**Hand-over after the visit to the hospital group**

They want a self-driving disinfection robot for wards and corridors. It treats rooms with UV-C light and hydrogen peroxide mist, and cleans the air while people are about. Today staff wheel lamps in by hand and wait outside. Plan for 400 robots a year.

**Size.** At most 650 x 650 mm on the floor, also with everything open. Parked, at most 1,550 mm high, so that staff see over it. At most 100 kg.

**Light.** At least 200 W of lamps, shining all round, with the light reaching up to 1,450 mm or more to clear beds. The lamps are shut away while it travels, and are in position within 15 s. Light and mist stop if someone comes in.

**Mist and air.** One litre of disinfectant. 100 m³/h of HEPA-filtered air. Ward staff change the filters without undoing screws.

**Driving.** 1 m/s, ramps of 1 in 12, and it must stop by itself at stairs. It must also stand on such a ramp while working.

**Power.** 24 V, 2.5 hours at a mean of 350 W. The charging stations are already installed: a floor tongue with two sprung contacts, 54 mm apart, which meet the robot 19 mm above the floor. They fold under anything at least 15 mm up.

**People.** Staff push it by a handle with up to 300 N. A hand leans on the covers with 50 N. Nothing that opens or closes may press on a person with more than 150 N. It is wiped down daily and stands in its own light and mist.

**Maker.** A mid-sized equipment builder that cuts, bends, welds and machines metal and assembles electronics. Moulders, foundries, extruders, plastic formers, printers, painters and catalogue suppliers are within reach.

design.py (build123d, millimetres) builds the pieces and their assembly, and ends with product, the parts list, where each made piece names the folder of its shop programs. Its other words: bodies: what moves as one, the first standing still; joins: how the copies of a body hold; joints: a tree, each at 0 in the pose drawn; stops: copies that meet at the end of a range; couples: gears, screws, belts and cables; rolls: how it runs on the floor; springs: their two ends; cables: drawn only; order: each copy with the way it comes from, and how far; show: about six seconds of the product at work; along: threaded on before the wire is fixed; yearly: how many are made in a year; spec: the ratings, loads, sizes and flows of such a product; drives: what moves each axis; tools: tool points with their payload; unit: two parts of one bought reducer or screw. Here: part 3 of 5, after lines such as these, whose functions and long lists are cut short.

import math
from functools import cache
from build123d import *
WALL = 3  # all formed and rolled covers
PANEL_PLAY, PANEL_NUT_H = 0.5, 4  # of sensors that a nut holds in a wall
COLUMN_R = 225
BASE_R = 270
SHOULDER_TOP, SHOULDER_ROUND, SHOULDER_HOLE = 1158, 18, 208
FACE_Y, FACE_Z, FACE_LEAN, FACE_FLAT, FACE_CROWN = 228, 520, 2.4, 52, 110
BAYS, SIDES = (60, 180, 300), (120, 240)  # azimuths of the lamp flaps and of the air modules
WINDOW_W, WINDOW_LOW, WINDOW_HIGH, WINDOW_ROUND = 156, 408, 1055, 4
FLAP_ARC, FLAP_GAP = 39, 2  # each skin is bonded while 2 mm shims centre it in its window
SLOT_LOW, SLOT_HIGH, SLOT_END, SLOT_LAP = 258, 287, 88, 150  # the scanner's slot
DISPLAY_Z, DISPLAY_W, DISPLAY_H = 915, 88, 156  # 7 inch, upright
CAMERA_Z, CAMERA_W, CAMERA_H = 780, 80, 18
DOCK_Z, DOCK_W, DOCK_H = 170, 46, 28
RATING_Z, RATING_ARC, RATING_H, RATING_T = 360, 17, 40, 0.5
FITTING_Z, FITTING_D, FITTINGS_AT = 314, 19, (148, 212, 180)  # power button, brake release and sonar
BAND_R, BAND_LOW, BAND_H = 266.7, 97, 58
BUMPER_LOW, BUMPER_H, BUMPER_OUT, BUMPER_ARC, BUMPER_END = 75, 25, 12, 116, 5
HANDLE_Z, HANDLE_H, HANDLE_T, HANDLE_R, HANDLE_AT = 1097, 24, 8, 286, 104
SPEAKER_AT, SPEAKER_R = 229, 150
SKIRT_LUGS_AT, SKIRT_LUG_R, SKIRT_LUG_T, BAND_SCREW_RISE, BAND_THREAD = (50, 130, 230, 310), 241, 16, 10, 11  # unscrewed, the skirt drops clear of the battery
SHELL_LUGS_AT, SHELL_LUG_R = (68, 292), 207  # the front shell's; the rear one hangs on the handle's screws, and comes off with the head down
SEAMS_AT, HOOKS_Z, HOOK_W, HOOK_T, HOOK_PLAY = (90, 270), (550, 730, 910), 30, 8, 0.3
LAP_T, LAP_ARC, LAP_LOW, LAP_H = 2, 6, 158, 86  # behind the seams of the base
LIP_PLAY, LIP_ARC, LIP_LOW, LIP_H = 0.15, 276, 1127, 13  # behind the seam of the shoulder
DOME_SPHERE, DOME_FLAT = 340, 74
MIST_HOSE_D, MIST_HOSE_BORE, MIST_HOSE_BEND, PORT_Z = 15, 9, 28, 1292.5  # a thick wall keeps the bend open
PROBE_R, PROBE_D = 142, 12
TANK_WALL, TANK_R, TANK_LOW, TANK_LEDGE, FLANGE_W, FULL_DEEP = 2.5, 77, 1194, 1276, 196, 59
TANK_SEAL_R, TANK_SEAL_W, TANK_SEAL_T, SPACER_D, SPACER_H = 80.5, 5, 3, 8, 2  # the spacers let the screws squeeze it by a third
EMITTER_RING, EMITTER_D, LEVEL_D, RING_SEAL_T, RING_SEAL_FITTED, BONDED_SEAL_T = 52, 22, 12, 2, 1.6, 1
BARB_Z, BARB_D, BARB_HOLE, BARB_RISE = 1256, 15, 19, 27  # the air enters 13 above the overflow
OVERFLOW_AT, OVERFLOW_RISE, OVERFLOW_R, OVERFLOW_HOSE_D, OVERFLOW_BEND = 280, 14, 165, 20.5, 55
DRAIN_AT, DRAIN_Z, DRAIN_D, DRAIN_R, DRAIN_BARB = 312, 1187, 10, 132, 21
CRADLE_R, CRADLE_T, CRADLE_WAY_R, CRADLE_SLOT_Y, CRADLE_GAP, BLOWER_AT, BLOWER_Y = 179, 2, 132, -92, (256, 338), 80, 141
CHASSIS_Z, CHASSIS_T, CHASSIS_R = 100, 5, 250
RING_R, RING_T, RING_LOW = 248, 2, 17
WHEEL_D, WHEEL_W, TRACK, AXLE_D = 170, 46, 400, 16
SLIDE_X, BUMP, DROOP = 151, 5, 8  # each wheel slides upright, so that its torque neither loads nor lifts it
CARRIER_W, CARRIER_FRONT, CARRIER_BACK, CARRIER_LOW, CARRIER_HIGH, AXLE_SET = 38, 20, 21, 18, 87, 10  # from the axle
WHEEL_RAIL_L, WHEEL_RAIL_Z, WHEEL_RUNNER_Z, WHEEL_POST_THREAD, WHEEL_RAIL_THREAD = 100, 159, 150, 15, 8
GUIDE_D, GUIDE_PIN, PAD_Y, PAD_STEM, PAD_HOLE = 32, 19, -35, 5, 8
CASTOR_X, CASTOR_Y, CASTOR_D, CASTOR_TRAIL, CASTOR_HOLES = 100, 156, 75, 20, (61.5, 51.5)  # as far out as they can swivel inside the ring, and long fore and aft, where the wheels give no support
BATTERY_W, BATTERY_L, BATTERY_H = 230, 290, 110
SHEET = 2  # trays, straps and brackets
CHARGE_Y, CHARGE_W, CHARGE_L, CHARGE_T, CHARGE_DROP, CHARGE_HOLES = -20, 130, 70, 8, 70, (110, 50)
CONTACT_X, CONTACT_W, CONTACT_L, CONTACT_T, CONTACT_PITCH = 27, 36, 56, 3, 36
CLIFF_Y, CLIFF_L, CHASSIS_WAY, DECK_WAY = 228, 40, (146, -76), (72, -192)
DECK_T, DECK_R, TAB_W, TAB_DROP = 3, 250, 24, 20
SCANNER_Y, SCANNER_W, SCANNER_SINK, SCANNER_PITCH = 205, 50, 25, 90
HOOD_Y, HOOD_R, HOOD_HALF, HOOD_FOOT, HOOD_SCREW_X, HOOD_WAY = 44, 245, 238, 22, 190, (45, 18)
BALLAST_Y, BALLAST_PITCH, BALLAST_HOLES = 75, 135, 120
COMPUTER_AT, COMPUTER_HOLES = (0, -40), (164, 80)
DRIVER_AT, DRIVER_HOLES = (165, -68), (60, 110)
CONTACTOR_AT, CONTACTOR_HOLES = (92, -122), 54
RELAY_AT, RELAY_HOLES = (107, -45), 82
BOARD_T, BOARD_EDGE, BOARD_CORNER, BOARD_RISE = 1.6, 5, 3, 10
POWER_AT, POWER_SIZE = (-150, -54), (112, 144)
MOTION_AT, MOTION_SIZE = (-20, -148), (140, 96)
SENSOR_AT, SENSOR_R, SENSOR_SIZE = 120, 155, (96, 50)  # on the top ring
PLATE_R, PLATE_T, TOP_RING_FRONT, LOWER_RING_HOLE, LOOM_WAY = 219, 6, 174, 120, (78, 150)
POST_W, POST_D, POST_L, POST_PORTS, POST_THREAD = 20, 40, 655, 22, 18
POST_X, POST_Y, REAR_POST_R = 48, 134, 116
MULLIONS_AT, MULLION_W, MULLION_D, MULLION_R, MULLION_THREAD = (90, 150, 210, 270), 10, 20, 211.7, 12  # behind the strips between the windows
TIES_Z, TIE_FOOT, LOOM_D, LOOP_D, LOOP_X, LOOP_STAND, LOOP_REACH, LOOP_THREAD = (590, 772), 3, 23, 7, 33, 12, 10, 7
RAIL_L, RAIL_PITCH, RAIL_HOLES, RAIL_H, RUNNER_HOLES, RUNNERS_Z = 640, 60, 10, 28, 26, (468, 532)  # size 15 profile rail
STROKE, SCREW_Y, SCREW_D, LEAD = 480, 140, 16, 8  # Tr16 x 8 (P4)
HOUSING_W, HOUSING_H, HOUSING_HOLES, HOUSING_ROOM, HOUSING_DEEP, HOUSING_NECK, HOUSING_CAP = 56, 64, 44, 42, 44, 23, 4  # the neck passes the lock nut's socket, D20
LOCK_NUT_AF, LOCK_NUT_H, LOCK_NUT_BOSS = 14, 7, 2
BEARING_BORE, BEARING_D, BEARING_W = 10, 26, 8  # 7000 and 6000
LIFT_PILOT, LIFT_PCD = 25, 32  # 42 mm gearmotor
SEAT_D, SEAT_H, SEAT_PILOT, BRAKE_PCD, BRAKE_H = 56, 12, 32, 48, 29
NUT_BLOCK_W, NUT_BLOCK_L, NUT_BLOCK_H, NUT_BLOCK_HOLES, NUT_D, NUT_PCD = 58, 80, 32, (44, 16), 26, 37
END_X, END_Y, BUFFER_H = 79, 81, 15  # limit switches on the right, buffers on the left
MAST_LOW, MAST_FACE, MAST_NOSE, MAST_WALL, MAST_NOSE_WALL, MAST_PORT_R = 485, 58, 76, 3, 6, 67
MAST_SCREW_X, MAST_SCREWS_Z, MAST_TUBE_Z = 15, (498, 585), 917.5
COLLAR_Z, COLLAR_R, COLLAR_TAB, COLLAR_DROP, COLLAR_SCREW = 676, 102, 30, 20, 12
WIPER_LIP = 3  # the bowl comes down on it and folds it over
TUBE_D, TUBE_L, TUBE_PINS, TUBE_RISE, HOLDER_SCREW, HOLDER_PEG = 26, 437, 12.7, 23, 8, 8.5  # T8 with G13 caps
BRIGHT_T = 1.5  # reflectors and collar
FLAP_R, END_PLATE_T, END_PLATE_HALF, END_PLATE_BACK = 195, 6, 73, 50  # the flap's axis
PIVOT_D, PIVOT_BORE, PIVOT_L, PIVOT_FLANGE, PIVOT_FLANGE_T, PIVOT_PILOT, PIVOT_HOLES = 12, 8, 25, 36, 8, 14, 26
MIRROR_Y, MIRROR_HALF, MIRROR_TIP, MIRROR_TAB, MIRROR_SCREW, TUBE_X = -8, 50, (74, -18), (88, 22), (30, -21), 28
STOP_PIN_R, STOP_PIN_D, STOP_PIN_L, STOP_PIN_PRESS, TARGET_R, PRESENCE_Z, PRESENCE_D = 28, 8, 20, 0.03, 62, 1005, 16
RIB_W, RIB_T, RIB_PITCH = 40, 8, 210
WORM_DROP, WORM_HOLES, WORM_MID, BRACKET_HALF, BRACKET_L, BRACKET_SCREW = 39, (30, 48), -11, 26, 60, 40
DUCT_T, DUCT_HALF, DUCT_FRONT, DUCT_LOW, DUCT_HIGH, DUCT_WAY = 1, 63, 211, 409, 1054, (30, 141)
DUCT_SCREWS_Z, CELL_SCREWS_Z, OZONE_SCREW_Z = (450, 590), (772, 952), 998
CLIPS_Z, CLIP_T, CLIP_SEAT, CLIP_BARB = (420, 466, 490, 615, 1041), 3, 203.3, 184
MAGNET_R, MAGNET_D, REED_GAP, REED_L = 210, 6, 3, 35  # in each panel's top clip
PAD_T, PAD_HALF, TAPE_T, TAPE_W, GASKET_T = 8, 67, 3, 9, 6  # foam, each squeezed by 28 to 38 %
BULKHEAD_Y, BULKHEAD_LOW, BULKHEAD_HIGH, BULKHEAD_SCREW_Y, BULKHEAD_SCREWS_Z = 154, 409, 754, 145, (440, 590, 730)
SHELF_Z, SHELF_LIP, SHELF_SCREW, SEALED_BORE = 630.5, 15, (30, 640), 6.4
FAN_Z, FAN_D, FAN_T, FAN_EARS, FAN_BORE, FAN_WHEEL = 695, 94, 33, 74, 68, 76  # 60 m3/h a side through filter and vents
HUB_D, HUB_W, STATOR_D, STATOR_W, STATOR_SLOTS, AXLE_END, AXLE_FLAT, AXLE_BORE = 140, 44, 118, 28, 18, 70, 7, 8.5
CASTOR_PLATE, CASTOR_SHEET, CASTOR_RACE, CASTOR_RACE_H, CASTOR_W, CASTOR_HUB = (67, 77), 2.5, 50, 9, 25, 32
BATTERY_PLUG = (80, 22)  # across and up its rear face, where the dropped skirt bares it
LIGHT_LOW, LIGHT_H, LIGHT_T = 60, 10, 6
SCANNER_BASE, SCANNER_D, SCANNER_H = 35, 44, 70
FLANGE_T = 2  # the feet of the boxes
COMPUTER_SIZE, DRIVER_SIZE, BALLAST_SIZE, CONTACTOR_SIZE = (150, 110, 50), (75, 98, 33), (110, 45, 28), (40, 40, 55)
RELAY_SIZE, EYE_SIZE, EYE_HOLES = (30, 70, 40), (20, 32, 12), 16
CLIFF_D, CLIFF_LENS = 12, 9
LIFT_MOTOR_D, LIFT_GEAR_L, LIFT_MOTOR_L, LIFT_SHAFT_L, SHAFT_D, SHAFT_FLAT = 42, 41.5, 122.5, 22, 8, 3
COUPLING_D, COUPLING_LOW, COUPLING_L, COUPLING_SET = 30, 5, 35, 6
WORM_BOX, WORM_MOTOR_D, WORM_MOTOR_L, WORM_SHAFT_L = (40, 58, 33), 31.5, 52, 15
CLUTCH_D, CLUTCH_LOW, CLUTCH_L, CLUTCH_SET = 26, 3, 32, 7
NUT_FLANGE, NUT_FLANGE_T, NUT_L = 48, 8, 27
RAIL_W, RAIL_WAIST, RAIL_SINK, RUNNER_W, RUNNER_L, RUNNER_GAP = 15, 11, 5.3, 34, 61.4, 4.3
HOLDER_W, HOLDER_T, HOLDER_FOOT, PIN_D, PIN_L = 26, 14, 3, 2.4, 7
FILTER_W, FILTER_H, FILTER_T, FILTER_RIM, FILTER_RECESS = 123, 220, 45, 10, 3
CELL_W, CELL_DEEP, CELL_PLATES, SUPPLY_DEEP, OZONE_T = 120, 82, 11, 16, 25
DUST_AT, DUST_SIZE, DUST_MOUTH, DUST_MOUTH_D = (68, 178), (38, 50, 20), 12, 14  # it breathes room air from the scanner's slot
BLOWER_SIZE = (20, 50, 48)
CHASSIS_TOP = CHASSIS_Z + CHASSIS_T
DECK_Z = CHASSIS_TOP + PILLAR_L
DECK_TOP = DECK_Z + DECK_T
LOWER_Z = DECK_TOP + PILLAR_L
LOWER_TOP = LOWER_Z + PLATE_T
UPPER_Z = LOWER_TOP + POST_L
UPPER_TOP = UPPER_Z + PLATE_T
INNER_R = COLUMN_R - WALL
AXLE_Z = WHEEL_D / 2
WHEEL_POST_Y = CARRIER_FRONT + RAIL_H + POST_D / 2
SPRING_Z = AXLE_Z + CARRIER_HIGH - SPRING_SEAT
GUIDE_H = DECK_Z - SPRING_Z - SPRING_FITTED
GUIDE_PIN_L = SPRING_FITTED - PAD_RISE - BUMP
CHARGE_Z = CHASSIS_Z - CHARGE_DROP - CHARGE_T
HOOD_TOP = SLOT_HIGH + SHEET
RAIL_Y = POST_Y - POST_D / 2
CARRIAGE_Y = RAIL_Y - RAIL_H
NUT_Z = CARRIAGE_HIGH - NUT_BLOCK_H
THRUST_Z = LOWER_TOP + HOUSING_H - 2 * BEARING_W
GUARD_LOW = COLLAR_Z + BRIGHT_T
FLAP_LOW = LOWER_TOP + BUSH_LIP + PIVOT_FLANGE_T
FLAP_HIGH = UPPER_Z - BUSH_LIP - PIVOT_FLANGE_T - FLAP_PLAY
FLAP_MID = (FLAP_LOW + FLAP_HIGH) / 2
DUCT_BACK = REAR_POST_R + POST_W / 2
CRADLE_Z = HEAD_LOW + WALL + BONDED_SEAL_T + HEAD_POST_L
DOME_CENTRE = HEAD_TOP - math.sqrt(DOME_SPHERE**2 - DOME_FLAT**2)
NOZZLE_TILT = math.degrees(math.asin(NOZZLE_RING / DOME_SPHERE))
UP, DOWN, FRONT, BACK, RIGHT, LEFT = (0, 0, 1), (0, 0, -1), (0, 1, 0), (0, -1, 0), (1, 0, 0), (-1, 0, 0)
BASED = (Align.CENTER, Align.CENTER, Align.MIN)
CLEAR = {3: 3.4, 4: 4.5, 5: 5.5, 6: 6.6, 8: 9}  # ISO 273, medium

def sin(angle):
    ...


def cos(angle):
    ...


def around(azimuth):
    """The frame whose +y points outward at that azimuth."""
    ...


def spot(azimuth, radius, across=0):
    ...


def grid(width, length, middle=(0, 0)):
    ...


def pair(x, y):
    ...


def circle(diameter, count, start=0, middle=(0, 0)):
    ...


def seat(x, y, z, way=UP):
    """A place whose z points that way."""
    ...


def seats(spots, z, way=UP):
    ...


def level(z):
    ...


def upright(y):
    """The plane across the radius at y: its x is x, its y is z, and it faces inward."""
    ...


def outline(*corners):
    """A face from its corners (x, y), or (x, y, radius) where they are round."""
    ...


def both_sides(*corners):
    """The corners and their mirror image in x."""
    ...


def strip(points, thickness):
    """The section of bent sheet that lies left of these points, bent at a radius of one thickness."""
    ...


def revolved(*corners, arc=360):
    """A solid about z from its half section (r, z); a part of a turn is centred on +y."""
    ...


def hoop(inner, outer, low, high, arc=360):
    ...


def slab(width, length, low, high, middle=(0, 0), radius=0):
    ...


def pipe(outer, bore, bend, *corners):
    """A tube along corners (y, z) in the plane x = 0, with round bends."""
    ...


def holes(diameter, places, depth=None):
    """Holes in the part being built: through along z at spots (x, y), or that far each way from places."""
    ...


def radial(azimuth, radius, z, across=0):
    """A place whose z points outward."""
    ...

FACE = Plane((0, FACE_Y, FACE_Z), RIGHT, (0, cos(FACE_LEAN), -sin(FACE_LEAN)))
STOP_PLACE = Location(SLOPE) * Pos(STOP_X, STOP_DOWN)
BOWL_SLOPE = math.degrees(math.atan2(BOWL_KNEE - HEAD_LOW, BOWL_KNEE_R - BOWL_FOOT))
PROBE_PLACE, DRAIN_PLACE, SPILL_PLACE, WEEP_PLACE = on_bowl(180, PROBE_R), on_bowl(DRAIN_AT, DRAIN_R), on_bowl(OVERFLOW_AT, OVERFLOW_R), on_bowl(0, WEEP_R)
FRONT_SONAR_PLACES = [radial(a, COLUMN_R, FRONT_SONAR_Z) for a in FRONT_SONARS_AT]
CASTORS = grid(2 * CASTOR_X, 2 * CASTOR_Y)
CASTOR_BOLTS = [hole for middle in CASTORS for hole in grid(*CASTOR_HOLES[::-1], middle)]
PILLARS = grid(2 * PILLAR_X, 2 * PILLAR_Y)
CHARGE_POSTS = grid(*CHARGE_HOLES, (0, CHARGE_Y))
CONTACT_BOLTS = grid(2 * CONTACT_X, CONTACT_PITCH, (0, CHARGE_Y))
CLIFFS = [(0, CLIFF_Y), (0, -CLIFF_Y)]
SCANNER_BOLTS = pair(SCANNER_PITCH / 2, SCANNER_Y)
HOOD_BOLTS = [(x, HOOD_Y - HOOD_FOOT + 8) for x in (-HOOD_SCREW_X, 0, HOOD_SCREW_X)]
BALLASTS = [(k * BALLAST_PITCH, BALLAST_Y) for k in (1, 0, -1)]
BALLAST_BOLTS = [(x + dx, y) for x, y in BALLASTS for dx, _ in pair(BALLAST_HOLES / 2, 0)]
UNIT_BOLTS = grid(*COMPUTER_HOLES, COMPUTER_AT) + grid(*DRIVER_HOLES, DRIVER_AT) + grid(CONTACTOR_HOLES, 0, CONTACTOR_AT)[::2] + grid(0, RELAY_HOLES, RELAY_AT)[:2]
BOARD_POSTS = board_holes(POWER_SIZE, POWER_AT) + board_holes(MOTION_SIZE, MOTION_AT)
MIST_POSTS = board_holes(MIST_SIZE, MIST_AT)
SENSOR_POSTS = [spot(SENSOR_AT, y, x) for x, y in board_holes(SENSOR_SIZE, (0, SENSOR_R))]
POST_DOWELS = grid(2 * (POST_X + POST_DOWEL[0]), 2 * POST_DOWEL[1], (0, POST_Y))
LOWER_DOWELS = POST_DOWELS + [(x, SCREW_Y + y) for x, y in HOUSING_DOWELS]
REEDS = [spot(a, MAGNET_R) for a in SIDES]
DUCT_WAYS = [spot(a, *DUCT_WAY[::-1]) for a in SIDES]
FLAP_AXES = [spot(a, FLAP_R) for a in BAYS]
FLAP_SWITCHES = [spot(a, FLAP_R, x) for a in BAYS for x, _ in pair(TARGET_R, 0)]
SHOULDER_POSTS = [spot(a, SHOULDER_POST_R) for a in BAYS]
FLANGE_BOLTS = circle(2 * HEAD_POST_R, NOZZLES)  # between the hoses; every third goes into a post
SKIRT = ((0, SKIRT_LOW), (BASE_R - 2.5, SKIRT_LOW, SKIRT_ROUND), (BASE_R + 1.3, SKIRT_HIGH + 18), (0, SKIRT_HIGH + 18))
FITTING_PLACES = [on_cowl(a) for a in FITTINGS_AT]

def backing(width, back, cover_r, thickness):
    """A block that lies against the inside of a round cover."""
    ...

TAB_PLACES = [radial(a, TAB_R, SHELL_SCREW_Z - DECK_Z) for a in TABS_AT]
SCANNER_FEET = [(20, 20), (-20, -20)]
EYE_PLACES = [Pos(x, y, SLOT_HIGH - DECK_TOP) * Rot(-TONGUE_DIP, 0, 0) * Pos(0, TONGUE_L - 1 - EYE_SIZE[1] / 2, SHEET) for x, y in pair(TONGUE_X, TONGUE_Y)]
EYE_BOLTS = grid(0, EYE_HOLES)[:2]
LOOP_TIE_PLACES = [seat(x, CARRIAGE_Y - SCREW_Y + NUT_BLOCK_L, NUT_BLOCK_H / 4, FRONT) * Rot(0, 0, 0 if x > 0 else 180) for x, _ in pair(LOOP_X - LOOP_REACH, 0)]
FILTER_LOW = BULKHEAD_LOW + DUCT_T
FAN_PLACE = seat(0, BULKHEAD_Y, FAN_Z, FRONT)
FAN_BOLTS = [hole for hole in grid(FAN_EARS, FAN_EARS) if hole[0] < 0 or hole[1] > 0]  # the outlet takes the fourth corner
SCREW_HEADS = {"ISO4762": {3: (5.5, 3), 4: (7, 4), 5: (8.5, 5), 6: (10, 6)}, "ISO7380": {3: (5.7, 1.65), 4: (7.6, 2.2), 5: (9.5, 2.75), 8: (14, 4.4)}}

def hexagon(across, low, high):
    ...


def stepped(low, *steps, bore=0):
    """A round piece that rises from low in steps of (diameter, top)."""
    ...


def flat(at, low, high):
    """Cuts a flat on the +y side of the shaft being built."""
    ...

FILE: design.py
def make_bonded_seal():
    return hoop(2.85, 5, 0, BONDED_SEAL_T)


def make_spacer():
    return stepped(0, (SPACER_D, SPACER_H), bore=5.3)


def make_cable_tie(bundle, reach, stand):
    """A tie round a bundle that runs along y, on a saddle that one screw holds."""
    with BuildPart() as tie:
        add(slab(reach + 12, 10, 0, TIE_FOOT, (reach / 2, 0), 2))
        add(slab(8, 10, 0, stand - bundle / 2 - 0.2, (reach, 0)))
        add(seat(reach, 0, stand, FRONT) * hoop(bundle / 2, bundle / 2 + 1.2, -2.4, 2.4))
        holes(CLEAR[4], [(0, 0)], TIE_FOOT)
    return tie.part


def make_cable_liner():
    return stepped(-END_PLATE_T - PIVOT_FLANGE_T - PIVOT_L - 1, (PIVOT_BORE + 0.4, 0), (11, 1.5), bore=PIVOT_BORE - 1)


def make_panel_nut(d):
    return stepped(0, (d + 6, PANEL_NUT_H), bore=d)


# ======================================================================== Bought units of the base

AXLE_SHOULDER = SLIDE_X + CARRIER_W / 2 - TRACK / 2
CASTOR_AXLE = (0, -CASTOR_TRAIL, CASTOR_D / 2 - CHASSIS_Z)
CASTOR_CROWN = -CASTOR_SHEET - CASTOR_RACE_H


def make_hub_stator():
    """Axle, wound stack, encoder and brake; the cable leaves through the axle."""
    with BuildPart() as stator:
        add(stepped(-AXLE_END, (AXLE_D - 0.03, AXLE_SHOULDER), (24, -STATOR_W / 2), (STATOR_D, STATOR_W / 2), (24, HUB_W / 2 - 3)))
        with PolarLocations(STATOR_D / 2 - 9, STATOR_SLOTS):
            Box(18, 3, STATOR_W, mode=Mode.SUBTRACT)
        holes(AXLE_BORE, [(0, 0, -AXLE_END)], 8)
        add(slab(4, AXLE_D, -AXLE_END, AXLE_SHOULDER - 2, (-AXLE_FLAT - 2, 0)), mode=Mode.SUBTRACT)
    return stator.part


def make_hub_rotor():
    """The drum with its magnets, and two covers that carry the bearings."""
    with BuildPart() as rotor:
        add(stepped(-HUB_W / 2 - 4, (46, -HUB_W / 2), (HUB_D, HUB_W / 2)))
        add(stepped(-HUB_W, (24.1, -STATOR_W / 2 - 2), (STATOR_D + 1, STATOR_W / 2 + 2), (24.1, HUB_W / 2 - 2.9)), mode=Mode.SUBTRACT)
        with Locations(level(HUB_W / 2), level(-HUB_W / 2)):
            with PolarLocations(HUB_D / 2 - 5, 6):
                Cylinder(3, 2)
    return rotor.part


def make_tyre():
    return revolved((HUB_D / 2, -WHEEL_W / 2), (WHEEL_D / 2, -WHEEL_W / 2, 8), (WHEEL_D / 2, WHEEL_W / 2, 8), (HUB_D / 2, WHEEL_W / 2))


def make_castor_plate():
    with BuildPart() as plate:
        add(slab(*CASTOR_PLATE, -CASTOR_SHEET, 0, radius=6))
        holes(8.2, grid(*CASTOR_HOLES[::-1]))
        add(stepped(CASTOR_CROWN - 5, (14, CASTOR_CROWN - 2.7), (10, -CASTOR_SHEET - 4), (CASTOR_RACE - 6, -CASTOR_SHEET)))
    return plate.part


def make_castor_fork():
    half = CASTOR_HUB / 2 + CASTOR_SHEET
    _, y, z = CASTOR_AXLE
    with BuildPart() as fork:
        with BuildSketch(Plane.XZ):
            add(strip([(half, z - 10), (half, CASTOR_CROWN), (-half, CASTOR_CROWN), (-half, z - 10)], CASTOR_SHEET))
        extrude(amount=CASTOR_D, both=True)
        with BuildSketch(Plane.YZ):
            add(outline((CASTOR_RACE / 2, CASTOR_CROWN), (-CASTOR_RACE / 2, CASTOR_CROWN), (y - 12, z - 10, 8), (y + 7, z - 10, 8), (CASTOR_RACE / 2, CASTOR_CROWN - 9)))
        extrude(amount=half, both=True, mode=Mode.INTERSECT)
        add(stepped(CASTOR_CROWN, (CASTOR_RACE, -CASTOR_SHEET - 4.1)))
        holes(10.2, [(0, 0, CASTOR_CROWN)], CASTOR_RACE_H)
        add(seat(*CASTOR_AXLE, RIGHT) * stepped(-half, (8, half)))
    return fork.part


def make_castor_wheel():
    half = CASTOR_W / 2
    side = ((4.1, CASTOR_HUB / 2 - 0.2), (9, CASTOR_HUB / 2 - 0.2), (9, 5), (CASTOR_D / 3, 5), (CASTOR_D / 3, half), (CASTOR_D / 2, half, 4))
    return revolved(*side, *[(r, -z, *rest) for r, z, *rest in side[::-1]])


def make_battery():
    with BuildPart() as battery:
        add(slab(BATTERY_W, BATTERY_L, 0, BATTERY_H))
        fillet(battery.edges(), 4)
        with Locations((BATTERY_PLUG[0], -BATTERY_L / 2, BATTERY_PLUG[1])):
            Box(36, 24, 16)
    return battery.part


def make_light_ring():
    return revolved((RING_R, 0), (RING_R + LIGHT_T, 0, 2), (RING_R + LIGHT_T, LIGHT_H, 2), (RING_R, LIGHT_H))


def skirt_radius(z):
    (r0, z0, _), (r1, z1) = SKIRT[1:3]
    return r0 + (r1 - r0) * (z - z0) / (z1 - z0)


def make_bumper():
    low, high = BUMPER_LOW, BUMPER_LOW + BUMPER_H
    with BuildPart() as bumper:
        add(revolved((skirt_radius(low), low), (BASE_R + BUMPER_OUT, low, 9), (BASE_R + BUMPER_OUT, high, 9), (skirt_radius(high), high), arc=BUMPER_ARC))
        ends = bumper.faces().filter_by(lambda face: face.geom_type == GeomType.PLANE and abs(face.normal_at().Z) < 0.1)
        fillet(ends.edges().filter_by(lambda edge: math.hypot(edge.center().X, edge.center().Y) > BASE_R), BUMPER_END)
    return bumper.part


def make_barrel_sensor(d, reach, length):
    """A threaded sensor with its lock nut; its face lies that far beyond the nut."""
    with BuildPart() as sensor:
        add(stepped(-reach, (d, length - reach - 5), (d - 2, length - reach)))
        add(hexagon(d + 5, 0, 4))
    return sensor.part


def make_cliff_sensor():
    """Hangs by its threaded tail, with its lead at the side; the lens in its free end looks at the floor."""
    with BuildPart() as sensor:
        add(stepped(-CHASSIS_T, (CLIFF_D, CLIFF_L - CHASSIS_T)))
        add(hexagon(CLIFF_D + 5, 0, PANEL_NUT_H))
        holes(CLIFF_LENS, [seat(0, 0, CLIFF_L - CHASSIS_T)], 1)
    return sensor.part


def make_floor_sensor():
    """Looks along +y."""
    with BuildPart() as sensor:
        add(slab(*EYE_SIZE[:2], 0, EYE_SIZE[2], radius=2))
        holes(3.2, EYE_BOLTS)
        holes(6, [seat(x, EYE_SIZE[1] / 2, EYE_SIZE[2] / 2, FRONT) for x, _ in pair(4, 0)], 1)
    return sensor.part


def make_scanner():
    with BuildPart() as scanner:
        add(slab(SCANNER_W, SCANNER_W, 0, SCANNER_BASE, radius=4))
        add(revolved((0, SCANNER_BASE), (SCANNER_D / 2, SCANNER_BASE), (SCANNER_D / 2 - 2, SCANNER_H, 4), (0, SCANNER_H)))
        holes(3, SCANNER_FEET, 6)
    return scanner.part


def footed(size, bolts):
    """A box on a foot plate that takes M4 screws at these spots."""
    width, length, height = size
    with BuildPart() as box:
        add(slab(width, length, 0, height, radius=3))
        add(slab(max(width, 2 * bolts[0][0] + 11), max(length, 2 * bolts[0][1] + 11), 0, FLANGE_T, radius=3))
        holes(CLEAR[4], bolts)
    return box.part


def finned(size, bolts, fins):
    with BuildPart() as box:
        add(footed(size, bolts))
        with Locations(level(size[2])):
            with GridLocations(size[0] / (fins + 1), 0, fins, 1):
                Box(size[0] / fins / 2, size[1], 12, mode=Mode.SUBTRACT)
    return box.part


def make_computer():
    return finned(COMPUTER_SIZE, grid(*COMPUTER_HOLES), 14)


def make_wheel_driver():
    return finned(DRIVER_SIZE, grid(*DRIVER_HOLES), 7)


def make_ballast():
    return footed(BALLAST_SIZE, pair(BALLAST_HOLES / 2, 0))


def make_edge_relay():
    return footed(RELAY_SIZE, grid(0, RELAY_HOLES)[:2])


def make_contactor():
    with BuildPart() as contactor:
        add(footed(CONTACTOR_SIZE, pair(CONTACTOR_HOLES / 2, 0)))
        with Locations(*seats(pair(11, 0), CONTACTOR_SIZE[2])):
            Cylinder(4, 6, align=BASED)
    return contactor.part


# ======================================================================== Bought units of the column

SCREW_LOW, SCREW_HIGH = THRUST_Z - 20, UPPER_TOP + 27

JOURNAL_D = BEARING_BORE + 0.01  # m5
COUPLING_SETS = (COUPLING_SET, COUPLING_L - COUPLING_SET)
CLUTCH_SETS = ((CLUTCH_SET, SHAFT_FLAT), (CLUTCH_L - CLUTCH_SET, PIVOT_D / 2 - 0.025))  # height, and where the tip bears


def make_lift_motor():
    with BuildPart() as motor:
        add(stepped(-LIFT_MOTOR_L, (LIFT_MOTOR_D - 6, 14 - LIFT_MOTOR_L), (LIFT_MOTOR_D - 0.4, -LIFT_GEAR_L), (LIFT_MOTOR_D, 0), (LIFT_PILOT - 0.05, 2.5)))
        holes(SHAFT_D + 0.1, [(0, 0)], 10)
        holes(4, circle(LIFT_PCD, 4, 45), 8)
    return motor.part


def make_motor_shaft(length):
    with BuildPart() as shaft:
        add(stepped(-9.9, (SHAFT_D, length)))
        flat(SHAFT_FLAT, 4, length)
    return shaft.part


def make_coupling():
    with BuildPart() as coupling:
        add(stepped(0, (COUPLING_D, 13), (COUPLING_D - 2, COUPLING_L - 13), (COUPLING_D, COUPLING_L), bore=SHAFT_D + 0.03))
        holes(5, [seat(0, COUPLING_D / 2, z, FRONT) for z in COUPLING_SETS], COUPLING_D / 2)
    return coupling.part


def make_lead_screw():
    collar = THRUST_Z + 2 * BEARING_W
    with BuildPart() as screw:
        add(stepped(SCREW_LOW, (SHAFT_D, THRUST_Z - LOCK_NUT_H - 0.5), (BEARING_BORE, THRUST_Z), (JOURNAL_D, collar), (14, collar + 3), (SCREW_D, UPPER_TOP - 3), (14, UPPER_TOP), (JOURNAL_D, UPPER_TOP + BEARING_W), (SHAFT_D, SCREW_HIGH)))
        flat(SHAFT_FLAT, SCREW_LOW, SCREW_LOW + 12)
        flat(SHAFT_FLAT, UPPER_TOP + SEAT_H - 1, SCREW_HIGH)
    return screw.part


def make_lead_nut():
    with BuildPart() as nut:
        add(stepped(-NUT_FLANGE_T, (NUT_FLANGE, 0), (NUT_D - 0.05, NUT_L), bore=SCREW_D + 0.1))
        holes(5, circle(NUT_PCD, 4, 45))
    return nut.part


def make_brake():
    """Coil and armature, on three sleeves round the disc."""
    with BuildPart() as brake:
        add(stepped(5.1, (SEAT_D, BRAKE_H), bore=14.2))
        with Locations(*circle(BRAKE_PCD, 3, 180)):
            Cylinder(2.75, BRAKE_H, align=BASED)
        holes(3.2, circle(BRAKE_PCD, 3, 180))
    return brake.part


def make_brake_disc():
    with BuildPart() as disc:
        add(stepped(0.05, (BRAKE_PCD - 7, 5.05), (14, 10)))
        with BuildSketch():
            Circle(SHAFT_D / 2 + 0.015)
            split(bisect_by=upright(SHAFT_FLAT + 0.015), keep=Keep.TOP)
        extrude(amount=10, mode=Mode.SUBTRACT)
    return disc.part


def rail_section(play):
    half, waist = RAIL_W / 2 + play, RAIL_WAIST / 2 + play
    return outline(*both_sides((half, 0), (half, 5), (waist, 7), (waist, 9), (half, 11 - play), (half, RAIL_W + play)))


def make_rail(length, steps):
    """Lies along y on z = 0."""
    with BuildPart() as rail:
        extrude(Plane.XZ * rail_section(0), length / 2, both=True)
        with Locations(*[(0, step, RAIL_W) for step in steps]):
            CounterBoreHole(CLEAR[4] / 2, 3.75, RAIL_SINK)
    return rail.part


def make_runner():
    with BuildPart() as runner:
        add(slab(RUNNER_W - 1, RUNNER_L, RUNNER_GAP, RAIL_H - 1))
        add(slab(RUNNER_W, RUNNER_L - 22, RUNNER_GAP, RAIL_H))
        extrude(Plane.XZ * rail_section(0.04), RUNNER_L, both=True, mode=Mode.SUBTRACT)
        holes(4, seats(grid(RUNNER_HOLES, RUNNER_HOLES), RAIL_H), 5)
    return runner.part


WORM_BOLTS = grid(*WORM_HOLES, (0, WORM_MID))
WORM_END = WORM_MID - WORM_BOX[1] / 2 - WORM_MOTOR_L


def make_worm_motor():
    width, length, height = WORM_BOX
    with BuildPart() as motor:
        add(slab(width, length, -height, 0, (0, WORM_MID), 3))
        add(stepped(0, (13, 1)))
        add(seat(0, WORM_END, -height / 2, FRONT) * stepped(-2.4, (12, 0), (WORM_MOTOR_D, WORM_MOTOR_L)))
        holes(SHAFT_D + 0.1, [(0, 0)], 10)
        holes(4, WORM_BOLTS, 7)
    return motor.part


def make_clutch():
    with BuildPart() as clutch:
        add(stepped(0, (CLUTCH_D, 12), (CLUTCH_D - 3, 16), (CLUTCH_D, CLUTCH_L), bore=SHAFT_D + 0.03))
        holes(PIVOT_D, [(0, 0, CLUTCH_L)], CLUTCH_L / 2)
        holes(4, [seat(0, CLUTCH_D / 2, z, FRONT) for z, _ in CLUTCH_SETS], CLUTCH_D / 2)
    return clutch.part


def make_tube():
    """Lies along z, with its pins side by side in x."""
    half = TUBE_L / 2
    with BuildPart() as tube:
        add(stepped(-half, (TUBE_D - 1, 15 - half), (TUBE_D, half - 15), (TUBE_D - 1, half)))
        with Locations(*pair(TUBE_PINS / 2, 0)):
            Cylinder(PIN_D / 2, TUBE_L + 2 * PIN_L)
    return tube.part


def make_holder():
    """G13: the tube ends at y = 0; its pins come in by the slot and are turned a quarter."""
    face = upright(0.2)
    with BuildPart() as holder:
        with BuildSketch(face):
            add(outline(*both_sides((HOLDER_W / 2, 0), (HOLDER_W / 2, TUBE_RISE + HOLDER_W / 2, 11))))
        extrude(amount=-HOLDER_T)
        add(slab(HOLDER_W - 6, 2 * HOLDER_SCREW + 10, 0, HOLDER_FOOT, radius=2))
        add(Pos(0, HOLDER_PEG) * stepped(-3, (5.8, 0)))
        holes(CLEAR[3], [(0, -HOLDER_SCREW)])
        with BuildSketch(face):
            with Locations((0, TUBE_RISE)):
                Circle((TUBE_PINS + PIN_D) / 2 + 0.05)
                Circle((TUBE_PINS - PIN_D) / 2 - 0.05, mode=Mode.SUBTRACT)
            with Locations((0, TUBE_RISE + HOLDER_W / 2 - TUBE_PINS / 2)):
                Rectangle(PIN_D + 0.4, HOLDER_W)
        extrude(amount=-PIN_L, mode=Mode.SUBTRACT)
    return holder.part


def make_plug_sensor(d, depth, across, rise):
    """A sensor for a hole in a wall: its threaded body behind z = 0, its round head in front."""
    return revolved((0, -depth), (d / 2 - 0.5, -depth), (d / 2, 0.5 - depth), (d / 2, 0), (across / 2, 0), (across / 2, rise, 0.8 * min(rise, across / 2)), (0, rise))


def make_fan_frame():
    """The scroll draws in at z = 0 and blows toward -y."""
    r, mouth = FAN_D / 2, FAN_D / 2 + 10
    with BuildPart() as frame:
        add([stepped(0, (FAN_D, FAN_T)), slab(mouth, r + 3, 0, FAN_T, (r - mouth / 2, -(r + 3) / 2))])
        add([Pos(*bolt) * stepped(0, (14, 3)) for bolt in FAN_BOLTS])
        add([stepped(2, (FAN_D - 4, FAN_T - 2)), slab(mouth - 4, r + 3, 2, FAN_T - 2, (r - mouth / 2, -(r + 3) / 2))], mode=Mode.SUBTRACT)
        holes(FAN_BORE, [(0, 0, 0)], 2)
        holes(3.8, FAN_BOLTS)
        add(stepped(15, (8, FAN_T - 5), (36, FAN_T - 2)))
    return frame.part


def make_fan_rotor():
    back = FAN_T - 5.1
    with BuildPart() as rotor:
        add([stepped(12, (40, back - 2), (FAN_WHEEL, back)), hoop(FAN_BORE / 2, FAN_WHEEL / 2, 3, 4.5)])
        with PolarLocations(FAN_WHEEL / 2 - 5, 23):
            with Locations(Pos(0, 0, 3) * Rot(0, 0, 35)):
                Box(9, 1, back - 3, align=BASED)
        holes(8.1, [(0, 0, back)], back - 14.9)
    return rotor.part


def make_filter_gasket():
    with BuildPart() as gasket:
        with BuildSketch(upright(BULKHEAD_Y)):
            with Locations((0, FILTER_LOW + FILTER_H / 2)):
                Rectangle(FILTER_W - 4, FILTER_H - 4)
                Rectangle(FILTER_W - 2 * FILTER_RIM, FILTER_H - 2 * FILTER_RIM, mode=Mode.SUBTRACT)
        extrude(amount=-GASKET_T)
    return gasket.part


def make_panel_seal():
    """A U on the side panel's back; the shelf and the duct's edges press into it."""
    arc, width = 2 * math.degrees(math.atan2(DUCT_HALF - DUCT_T / 2, DUCT_FRONT)), math.degrees(TAPE_W / INNER_R)
    low = SHELF_Z + (DUCT_T - TAPE_W) / 2
    with BuildPart() as tape:
        add(hoop(INNER_R - TAPE_T, INNER_R, low, CLIPS_Z[-1], arc + width))
        add(hoop(DUCT_FRONT, COLUMN_R, low + TAPE_W, DUCT_HIGH, arc - width), mode=Mode.SUBTRACT)
    return tape.part


def make_filter():
    """A pleated pack in a frame with a pull tab; it stands in the bulkhead, and the panel's clips press it on its gasket."""
    low, high, back = FILTER_LOW, FILTER_LOW + FILTER_H, CLIP_SEAT - FILTER_T
    with BuildPart() as pack:
        add(slab(FILTER_W, FILTER_T, low, high, (0, back + FILTER_T / 2)))
        fillet(pack.edges().filter_by(Axis.X), 1.5)
        add(slab(FILTER_W - 2 * FILTER_RIM, 2 * FILTER_RECESS, low + FILTER_RIM, high - FILTER_RIM, (0, back)), mode=Mode.SUBTRACT)
        with BuildSketch(level(low + FILTER_RIM)):
            with Locations((0, CLIP_SEAT)):
                with GridLocations(8, 0, 13, 1):
                    Triangle(a=7, b=17, c=17, rotation=180, align=(Align.CENTER, Align.MIN))
        extrude(amount=high - low - 2 * FILTER_RIM, mode=Mode.SUBTRACT)
        add(slab(24, 2 * 13, high - 6, high - 4.5, (0, CLIP_SEAT), 4))
    return pack.part


def duct_strap(low, high, *screws):
    """What these screws hold to the duct's back."""
    back = DUCT_BACK + DUCT_T
    with BuildPart() as strap:
        add(slab(30, FLANGE_T, low, high, (0, back + FLANGE_T / 2)))
        holes(CLEAR[4], [seat(0, back, z, FRONT) for z in screws], 2 * FLANGE_T)
    return strap.part


def make_plasma_cell():
    """Its high-voltage supply is potted in its back."""
    (low, high), back = CELL_SCREWS_Z, DUCT_BACK + DUCT_T
    pitch = (CELL_W - 4) / (CELL_PLATES + 1)
    with BuildPart() as cell:
        add([slab(CELL_W, CELL_DEEP, low + 12, high - 12, (0, back + CELL_DEEP / 2), 2), duct_strap(low - 7, high + 7, low, high)])
        with BuildSketch(level(low)):
            with Locations((0, back + (CELL_DEEP + SUPPLY_DEEP - 3) / 2)):
                with GridLocations(pitch, 0, CELL_PLATES + 1, 1):
                    Rectangle(pitch - 1, CELL_DEEP - SUPPLY_DEEP - 3)
        extrude(amount=high - low, mode=Mode.SUBTRACT)
    return cell.part


def make_ozone_filter():
    """A honeycomb cut to the duct's section; its cells are drawn coarse"""
    high, back = OZONE_SCREW_Z - 12, DUCT_BACK + DUCT_T
    with BuildPart() as comb:
        add([Pos(0, 0, high - OZONE_T) * backing(FILTER_W, back, INNER_R - TAPE_T - 0.5, OZONE_T), duct_strap(high, OZONE_SCREW_Z + 7, OZONE_SCREW_Z)])
        with BuildSketch(level(high)):
            with Locations((0, back + CELL_DEEP / 2 + 1)):
                with GridLocations(13, 13, 9, 6):
                    Rectangle(12, 12)
        extrude(amount=-OZONE_T, mode=Mode.SUBTRACT)
    return comb.part


def make_dust_sensor():
    with BuildPart() as sensor:
        add(slab(*DUST_SIZE[:2], 0, DUST_SIZE[2], radius=2))
        holes(DUST_MOUTH_D, [(0, DUST_MOUTH, DUST_SIZE[2])], 4)
    return sensor.part


# ======================================================================== Bought fittings of the skin and the head


def make_display():
    with BuildPart() as display:
        add(slab(DISPLAY_W + 12, DISPLAY_H + 12, -WALL - 12, -WALL, radius=3))
        add(slab(DISPLAY_W - 1, DISPLAY_H - 1, -WALL, -0.3, radius=WINDOW_ROUND))
    return display.part


def make_camera():
    with BuildPart() as camera:
        add(slab(CAMERA_W + 14, CAMERA_H + 8, -WALL - 25, -WALL, radius=6))
        add(slab(CAMERA_W - 1, CAMERA_H - 1, -WALL, -0.3, radius=WINDOW_ROUND))
        holes(9, [(k * CAMERA_W / 3, 0) for k in (-1, 0, 1)], 1)
    return camera.part


def make_dock_receiver():
    with BuildPart() as receiver:
        with BuildSketch(upright(BASE_R)):
            RectangleRounded(DOCK_W - 0.4, DOCK_H - 0.4, WINDOW_ROUND)
        extrude(amount=16)
        Cylinder(BASE_R - 0.3, DOCK_H, mode=Mode.INTERSECT)
        add(hoop(BASE_R - WALL - 2, BASE_R - WALL, 1 - DOCK_H / 2, DOCK_H / 2 - 1, 14))
    return receiver.part


def make_stop_body():
    return revolved((0, -13), (11, -13), (11, 0), (14.75, 0), (14.75, 11, 1.2), (9.15, 11), (9.15, 5), (0, 5))


def make_stop_head():
    return revolved((0, 10), (9, 10), (9, 20), (20, 20, 1.5), (20, 39, 9), (0, 39))


def make_stop_nut():
    return hoop(11, 14.5, -WALL - 6, -WALL)


def make_stop_contacts():
    with BuildPart() as contacts:
        add(slab(29.5, 29.5, -19, -13, radius=2))
        add([slab(38, 9.7, -47, -19, (0, y)) for y in (5, -5)])
    return contacts.part


def make_speaker():
    return revolved((0, -16), (11, -16), (11, -9), (23, -2), (25, -2), (25, 0), (22, 0), (6, -5), (0, -4))


def make_wiper():
    inner, outer = COLLAR_R + 0.3, SHOULDER_HOLE / 2
    return revolved((inner, -2), (outer + 6, -2), (outer + 6, 0), (outer, 0), (outer, WALL + WIPER_LIP), (inner, WALL + WIPER_LIP))


def make_emitter():
    flange = -RING_SEAL_FITTED
    return revolved((0, -14), (EMITTER_D / 2 + 3, -14, 2), (EMITTER_D / 2 + 3, flange), (EMITTER_D / 2, flange), (EMITTER_D / 2, 7.5), (9, 7.5), (9, 0), (0, 0))


def make_level_sensor():
    """Its lower point stops the emitters while 15 mm of liquid still cover them; its tip makes the robot call that the tank is full."""
    flange = -RING_SEAL_FITTED
    return revolved((0, -12), (LEVEL_D / 2 + 3, -12), (LEVEL_D / 2 + 3, flange), (LEVEL_D / 2, flange), (LEVEL_D / 2, 12), (4, 18), (4, TANK_WALL + FULL_DEEP - 2), (0, TANK_WALL + FULL_DEEP + 2))


def make_barb(rise):
    """An elbow: its barbed tail passes out through the grommet, its other leg stands up in the tank."""
    r = BARB_D / 2
    with BuildPart() as elbow:
        add(pipe(BARB_D, BARB_D - 3, 9, (0, -5), (0, -16), (-rise, -16)))
        add(revolved((r - 1.5, -5), (r, -5), (r, 1.6), (r + 0.8, 1.6), (r, 7), (r, 20), (r - 1.5, 20)))
    return elbow.part


def make_barb_grommet():
    return stepped(-5, (BARB_HOLE + 0.5, 0), (BARB_HOLE + 5, 1.5), bore=BARB_D - 0.5)


BLOWER_MOUTH = BLOWER_Y - BLOWER_SIZE[1] / 2


def make_blower():
    width, length, height = BLOWER_SIZE
    outlet = seat(0, -length / 2, BARB_Z - CRADLE_Z - CRADLE_T, BACK)
    with BuildPart() as blower:
        with BuildSketch(Plane.YZ):
            add(outline((-length / 2, 0), (length / 2, 0), (length / 2, height, 22), (-length / 2, height, 2)))
        extrude(amount=width / 2, both=True)
        add([slab(44, 14, 0, FLANGE_T, radius=3), outlet * stepped(0, (BARB_D, 12))])
        holes(BARB_D - 3, [outlet], length / 2)
        holes(30, [seat(width / 2, 0, height / 2, RIGHT)], width - 3)
        holes(3.8, pair(17, 0), FLANGE_T)
    return blower.part


def make_air_hose():
    return stepped(8, (BARB_D + 2.5, BLOWER_MOUTH - TANK_R - 2), bore=BARB_D - 0.5)


def make_mist_hose():
    """From a port of the manifold up on to a nozzle's spigot; what condenses in it runs back."""
    knee, end = (PORT_Z - DOME_CENTRE) / cos(NOZZLE_TILT), DOME_SPHERE - 1
    return pipe(MIST_HOSE_D, MIST_HOSE_BORE, MIST_HOSE_BEND, (TANK_R - 11, PORT_Z), *[(r * sin(NOZZLE_TILT), DOME_CENTRE + r * cos(NOZZLE_TILT)) for r in (knee, end)])


def make_overflow_hose():
    z = SPILL_PLACE.position.Z
    knee = (BARB_Z - z) / cos(BOWL_SLOPE)
    return pipe(OVERFLOW_HOSE_D, BARB_D - 0.5, OVERFLOW_BEND, (TANK_R + 8, BARB_Z), *[(OVERFLOW_R - depth * sin(BOWL_SLOPE), z + depth * cos(BOWL_SLOPE)) for depth in (knee, 12)])


def make_overflow_valve():
    """Its duckbill lets liquid out and keeps the mist in; it isn't drawn"""
    return stepped(-24, (BARB_D, -11), (FITTING_D, 0), (FITTING_D + 3, 2), bore=BARB_D - 3)


def make_drain_elbow():
    flange, z = -RING_SEAL_FITTED, DRAIN_Z - TANK_LOW
    with BuildPart() as elbow:
        add(stepped(z - 6, (LEVEL_D + 2, flange - 2), (LEVEL_D + 6, flange), (LEVEL_D, TANK_WALL + PANEL_NUT_H)))
        add(seat(0, 0, z, FRONT) * stepped(0, (DRAIN_D, DRAIN_BARB)))
        add([stepped(z - 4, (DRAIN_D - 2, 10)), seat(0, 0, z, FRONT) * stepped(0, (DRAIN_D - 3, DRAIN_BARB))], mode=Mode.SUBTRACT)
    return elbow.part


DRAIN_KNEE = (DRAIN_Z - DRAIN_PLACE.position.Z) / cos(BOWL_SLOPE)


def make_drain_coupling():
    """Shut until the plug of a drain hose is pushed in; its valve isn't drawn"""
    inner = -WALL - 0.17
    with BuildPart() as coupling:
        add(stepped(inner - 2, (PROBE_D + 6, inner), (PROBE_D, 7), bore=DRAIN_D - 3))
        add(pipe(DRAIN_D, DRAIN_D - 3, 6, (0, inner - 2), (0, -DRAIN_KNEE), (DRAIN_BARB * cos(BOWL_SLOPE), -DRAIN_KNEE - DRAIN_BARB * sin(BOWL_SLOPE))))
    return coupling.part


def make_drain_hose():
    return stepped(EMITTER_RING + 11, (DRAIN_D + 2.5, DRAIN_R - DRAIN_KNEE * sin(BOWL_SLOPE) - 10), bore=DRAIN_D - 0.5)


def make_tank_seal():
    return hoop(TANK_SEAL_R, TANK_SEAL_R + TANK_SEAL_W, 0, TANK_SEAL_T)


# ======================================================================== Where the copies stand


def within(frames, *places):
    return [frame * place for frame in frames for place in places]


def at(z, x=0, y=0):
    return [Pos(x, y, z)]


def behind(depth):
    """Of a nut, which bridges the hollow side of a curved wall."""
    return seat(0, 0, -depth, DOWN)


HANDS = (1, -1)  # right, left
FLAPS = [around(a) * Pos(0, FLAP_R) for a in BAYS]
MODULES = [around(a) for a in SIDES]
CARRIERS = seats(pair(SLIDE_X, 0), AXLE_Z)
WHEEL_POSTS = seats(pair(SLIDE_X, WHEEL_POST_Y), CHASSIS_TOP)
WHEEL_RAILS = [seat(x, y, WHEEL_RAIL_Z, BACK) for x, y in pair(SLIDE_X, CARRIER_FRONT + RAIL_H)]
WHEELS = [seat(TRACK / 2, 0, AXLE_Z, RIGHT), seat(-TRACK / 2, 0, AXLE_Z, LEFT)]
LIFT_AXIS = [Pos(0, SCREW_Y)]
LAMPS = within(FLAPS, *[seat(x, MIRROR_Y, FLAP_MID, BACK) for x, _ in pair(TUBE_X, 0)]) + [radial(a, MAST_FACE, MAST_TUBE_Z) for a in BAYS]
HOLDERS = within(LAMPS, Pos(0, TUBE_L / 2), Rot(0, 0, 180) * Pos(0, TUBE_L / 2))
RAILS = [seat(x, RAIL_Y, LOWER_TOP + POST_L / 2, BACK) for x, _ in pair(POST_X, 0)]
FANS = within(MODULES, FAN_PLACE)
STOP = [STOP_PLACE]
WORM_Z = LOWER_Z - WORM_DROP
SCANNER_Z = DECK_Z - SCANNER_SINK
BOARD_Z = DECK_TOP + BOARD_RISE
CRADLE_TOP = CRADLE_Z + CRADLE_T
SHOULDER_UNDER = SHOULDER_TOP - WALL
SWITCH_L, LIFT_SWITCH_GAP, FLAP_SWITCH_GAP = 45, 4.5, 1.2  # each gap is set by the switch's thread
LIFT_SWITCH_REACH = PLATE_T + BUFFER_H - LIFT_SWITCH_GAP
FLAP_SWITCH_REACH = UPPER_TOP - FLAP_HIGH - SCREW_HEADS["ISO4762"][5][1] - FLAP_SWITCH_GAP
FITTING_LIFT = Pos(0, 0, 0.55)  # a flat head bridges the cowl's hollow
REED_REACH = UPPER_TOP - CLIPS_Z[-1] - CLIP_T - REED_GAP
TURNED_HOOK = Pos(0, 0, HOOK_T) * Rot(0, 180, 0)
FLANGE_TOP = TANK_LEDGE + TANK_WALL
NUT_FLANGE_BOLTS = [bolt for k, bolt in enumerate(FLANGE_BOLTS) if k % 3]
POST_SIDE = POST_X + POST_W / 2
LOOM_TIES = [seat(POST_SIDE, POST_Y, z, RIGHT) for z in TIES_Z] + [seat(-POST_SIDE, POST_Y, LOWER_TOP + UPPER_Z - z, LEFT) for z in TIES_Z]  # the left post stands on its head
LOOP_TIES = within(at(NUT_Z, 0, SCREW_Y), *LOOP_TIE_PLACES)


def on_face(z):
    return [Location(FACE) * Pos(0, (FACE_Z - z) / cos(FACE_LEAN))]


PLACES = {
    # Chassis
    "Chassis plate": at(CHASSIS_Z),
    "Chassis ring": at(RING_LOW),
    "Light ring": at(LIGHT_LOW),
    "Chassis grommet": seats(pair(*CHASSIS_WAY), CHASSIS_TOP),
    "Foot stud": seats(PILLARS, CHASSIS_Z),
    "Castor stud": seats(CASTOR_BOLTS, CHASSIS_TOP, DOWN),
    "Castor nut": seats(CASTOR_BOLTS, CHASSIS_Z - CASTOR_SHEET, DOWN),
    "Castor plate": seats(CASTORS, CHASSIS_Z),
    "Castor fork": seats(CASTORS, CHASSIS_Z),
    "Castor wheel": within(seats(CASTORS, CHASSIS_Z), seat(*CASTOR_AXLE, RIGHT)),
    "Charge post": seats(CHARGE_POSTS, CHASSIS_Z, DOWN),
    "Charge block": at(CHARGE_Z),
    "Charge pad": seats(pair(CONTACT_X, CHARGE_Y), CHARGE_Z - CONTACT_T),
    "Contact nut": seats(CONTACT_BOLTS, CHARGE_Z + CHARGE_T),
    "Cliff sensor": seats(CLIFFS, CHASSIS_Z, DOWN),
    "Droop pad": seats(pair(SLIDE_X, PAD_Y), CHASSIS_TOP, DOWN),
    "Wheel post": WHEEL_POSTS,
    "Wheel rail": WHEEL_RAILS,
    "Wheel runner": within(at(WHEEL_RUNNER_Z - WHEEL_RAIL_Z), *WHEEL_RAILS),
    "Wheel carrier": CARRIERS,
    "Hub stator": WHEELS,
    "Hub rotor": WHEELS,
    "Tyre": WHEELS,
    "Wheel spring": seats(pair(SLIDE_X, 0), SPRING_Z),
    "Spring guide": seats(pair(SLIDE_X, 0), DECK_Z),
    "Bump pad": seats(pair(SLIDE_X, 0), DECK_Z - GUIDE_H - GUIDE_PIN_L),
    "Pillar": seats(PILLARS, CHASSIS_TOP) + seats(PILLARS, DECK_TOP),
    "Battery tray": at(CHASSIS_TOP),
    "Battery": at(CHASSIS_TOP + SHEET),
    "Battery strap": [around(a) * Pos(0, 0, CHASSIS_TOP + SHEET) for a in (0, 180)],
    "Strap pad": [around(a) * Pos(0, 0, CHASSIS_TOP + SHEET) for a in (0, 180)],
    "Skirt": at(0),
    "Base band": at(BAND_LOW),
    "Skirt lug": [around(a) * Pos(0, 0, CHASSIS_TOP) for a in SKIRT_LUGS_AT],
    "Bumper": [around(0), around(180)],
    # Deck
    "Deck": at(DECK_Z),
    "Deck grommet": at(DECK_TOP, *DECK_WAY),
    "Deck nut": seats(HOOD_BOLTS + UNIT_BOLTS, DECK_Z, DOWN),
    "Tab nut": within(at(DECK_Z), *within(TAB_PLACES, behind(DECK_T))),
    "Bracket nut": seats(SCANNER_BOLTS, DECK_Z - SHEET, DOWN),
    "Hood nut": seats(BALLAST_BOLTS, SLOT_HIGH, DOWN),
    "Dust sensor": [seat(*DUST_AT, HOOD_TOP + DUST_SIZE[2], DOWN)],
    "Floor sensor": within(at(DECK_TOP), *EYE_PLACES),
    "Scanner bracket": at(DECK_Z, 0, SCANNER_Y),
    "Laser scanner": at(SCANNER_Z, 0, SCANNER_Y),
    "Scanner hood": at(DECK_TOP),
    "Hood grommet": [seat(HOOD_WAY[0], HOOD_Y - SHEET, DECK_TOP + HOOD_WAY[1], BACK)],
    "Ballast": seats(BALLASTS, HOOD_TOP),
    "Computer": at(DECK_TOP, *COMPUTER_AT),
    "Wheel driver": at(DECK_TOP, *DRIVER_AT),
    "Contactor": at(DECK_TOP, *CONTACTOR_AT),
    "Edge relay": at(DECK_TOP, *RELAY_AT),
    "Board post": seats(BOARD_POSTS, DECK_TOP) + seats(SENSOR_POSTS, UPPER_TOP) + seats(MIST_POSTS, CRADLE_TOP),
    "Power board": at(BOARD_Z, *POWER_AT),
    "Motion board": at(BOARD_Z, *MOTION_AT),
    # Column and lift
    "Lower ring": at(LOWER_Z),
    "Ring grommet": seats(DUCT_WAYS, LOWER_TOP),
    "Loom grommet": seats(pair(*LOOM_WAY), LOWER_TOP) + seats(pair(*LOOM_WAY), UPPER_TOP),
    "Top ring": at(UPPER_Z),
    "Dowel": seats(LOWER_DOWELS, LOWER_Z) + seats(POST_DOWELS, UPPER_TOP, DOWN),
    "Sensor board": [around(SENSOR_AT) * Pos(0, SENSOR_R, UPPER_TOP + BOARD_RISE)],
    "Post": [Pos(POST_X, POST_Y, LOWER_TOP), Pos(-POST_X, POST_Y, UPPER_Z) * Rot(0, 180, 0), *within(MODULES, Pos(0, REAR_POST_R, LOWER_TOP) * Rot(0, 0, 90))],
    "Mullion": [around(a) * Pos(0, MULLION_R, LOWER_TOP) for a in MULLIONS_AT],
    "Loom tie": LOOM_TIES,
    "Loop tie": LOOP_TIES,
    "Rail": RAILS,
    "Runner": [seat(x, RAIL_Y, z, BACK) for x, _ in pair(POST_X, 0) for z in RUNNERS_Z],
    "Lift motor": at(LOWER_Z, 0, SCREW_Y),
    "Lift motor shaft": at(LOWER_Z, 0, SCREW_Y),
    "Coupling": at(LOWER_TOP + COUPLING_LOW, 0, SCREW_Y),
    "Bearing block": at(LOWER_TOP, 0, SCREW_Y),
    "Bearing cap": at(LOWER_TOP + HOUSING_H, 0, SCREW_Y),
    "Thrust bearing inner ring": within(LIFT_AXIS, *at(THRUST_Z), *at(THRUST_Z + BEARING_W)),
    "Thrust bearing outer ring": within(LIFT_AXIS, *at(THRUST_Z), *at(THRUST_Z + BEARING_W)),
    "Lock nut": [seat(0, SCREW_Y, THRUST_Z, DOWN)],
    "Lead screw": LIFT_AXIS,
    "Lead nut": at(NUT_Z, 0, SCREW_Y),
    "Top bearing inner ring": at(UPPER_TOP, 0, SCREW_Y),
    "Top bearing outer ring": at(UPPER_TOP, 0, SCREW_Y),
    "Brake seat": at(UPPER_TOP, 0, SCREW_Y),
    "Brake": at(UPPER_TOP + SEAT_H, 0, SCREW_Y),
    "Brake disc": at(UPPER_TOP + SEAT_H, 0, SCREW_Y),
    "Buffer": [seat(-END_X, END_Y, LOWER_TOP), seat(-END_X, END_Y, UPPER_Z, DOWN)],
    "Lift switch": [seat(END_X, END_Y, LOWER_Z, DOWN), seat(END_X, END_Y, UPPER_TOP)],
    "Carriage": at(0, 0, CARRIAGE_Y),
    "Nut block": at(NUT_Z, 0, SCREW_Y),
    "Mast": at(MAST_LOW),
    "Mast collar": at(COLLAR_Z),

    "Mast guard": [around(a) * Pos(0, 0, GUARD_LOW) for a in BAYS],
    # Flaps and lamps
    "Flap bush": seats(FLAP_AXES, LOWER_TOP) + seats(FLAP_AXES, UPPER_Z, DOWN),
    "Motor bracket": within(FLAPS, Pos(0, WORM_MID, LOWER_Z)),
    "Flap motor": within(FLAPS, *at(WORM_Z)),
    "Flap motor shaft": within(FLAPS, *at(WORM_Z)),
    "Slip clutch": within(FLAPS, *at(WORM_Z + CLUTCH_LOW)),
    "Flap plate": within(FLAPS, *at(FLAP_LOW), *at(FLAP_HIGH - END_PLATE_T)),
    "Flap pivot": within(FLAPS, seat(0, 0, FLAP_LOW, DOWN), seat(0, 0, FLAP_HIGH)),
    "Cable liner": within(FLAPS, *at(FLAP_HIGH + PIVOT_FLANGE_T + PIVOT_L)),
    "Stop pin": within(FLAPS, Pos(STOP_PIN_R, 0, FLAP_LOW + END_PLATE_T - STOP_PIN_L)),
    "Reflector": within(FLAPS, *at(FLAP_MID)),
    "Presence sensor": within(FLAPS, seat(0, MIRROR_Y, PRESENCE_Z, BACK)),
    "Presence nut": within(FLAPS, seat(0, MIRROR_Y + BRIGHT_T, PRESENCE_Z, FRONT)),
    "Flap skin": [around(a) * Pos(0, 0, WINDOW_LOW + FLAP_GAP) for a in BAYS],
    "Flap rib": [around(a) * Pos(0, 0, FLAP_MID + z - RIB_T / 2) for a in BAYS for z, _ in pair(RIB_PITCH / 2, 0)],
    "Flap switch": seats(FLAP_SWITCHES, UPPER_TOP),
    "Lamp holder": HOLDERS,
    "UV lamp": within(LAMPS, Pos(0, 0, TUBE_RISE) * Rot(90, 0, 0)),
    # Air modules
    "Air duct": MODULES,
    "Fan bulkhead": MODULES,
    "Bulkhead grommet": within(MODULES, Pos(*DUCT_WAY, BULKHEAD_HIGH)),
    "Filter shelf": MODULES,
    "Fan frame": FANS,
    "Fan rotor": FANS,
    "HEPA filter": MODULES,
    "Plasma cell": MODULES,
    "Ozone filter": MODULES,
    "Filter gasket": MODULES,
    "Floor pad": within(MODULES, *at(LOWER_TOP)),
    "Roof pad": within(MODULES, *at(UPPER_Z - PAD_T)),
    "Panel seal": MODULES,
    "Side panel": MODULES,
    "Filter hatch": MODULES,
    "Panel clip": within(MODULES, *[Pos(0, 0, z) for z in CLIPS_Z]),
    "Panel magnet": seats(REEDS, CLIPS_Z[-1]),
    "Panel switch": seats(REEDS, UPPER_TOP),
    # Shells
    "Front shell": at(0),
    "Rear shell": at(0),
    "Shell lug": [around(a) * Pos(0, 0, UPPER_TOP) for a in SHELL_LUGS_AT],
    "Shell hook": [around(a) * Pos(0, 0, z) * turn for turns in ((TURNED_HOOK, Pos()), (Pos(), TURNED_HOOK)) for a, turn in zip(SEAMS_AT, turns) for z in HOOKS_Z],
    "Lap strip": [around(a) * Pos(0, 0, LAP_LOW) for a in SEAMS_AT],
    "Display": on_face(DISPLAY_Z),
    "Camera": on_face(CAMERA_Z),
    "Stop button body": STOP,
    "Stop button head": STOP,
    "Stop button nut": STOP,
    "Stop button contacts": STOP,
    "Power button": [FITTING_PLACES[0] * FITTING_LIFT],
    "Brake release switch": [FITTING_PLACES[1] * FITTING_LIFT],
    "Rear sonar": [FITTING_PLACES[2] * FITTING_LIFT],
    "Front sonar": FRONT_SONAR_PLACES,
    "Fitting nut": within(FRONT_SONAR_PLACES, behind(WALL + 0.35)) + within(FITTING_PLACES, behind(WALL + 0.29)),
    "Dock receiver": [around(180) * Pos(0, 0, DOCK_Z)],
    "Rating plate": [around(180) * Pos(0, 0, RATING_Z)],
    "Handle": at(HANDLE_Z),
    "Handle block": [around(a) * Pos(0, 0, UPPER_TOP) for a in (HANDLE_AT, -HANDLE_AT)],
    "Handle stay": [radial(180, COLUMN_R, HANDLE_Z)],
    "Shoulder post": seats(SHOULDER_POSTS, UPPER_TOP),
    "Shoulder cover": at(0),
    "Shoulder lip": [around(180) * Pos(0, 0, LIP_LOW)],
    "Wiper": at(SHOULDER_UNDER),
    "Loudspeaker": at(SHOULDER_UNDER, *spot(SPEAKER_AT, SPEAKER_R)),
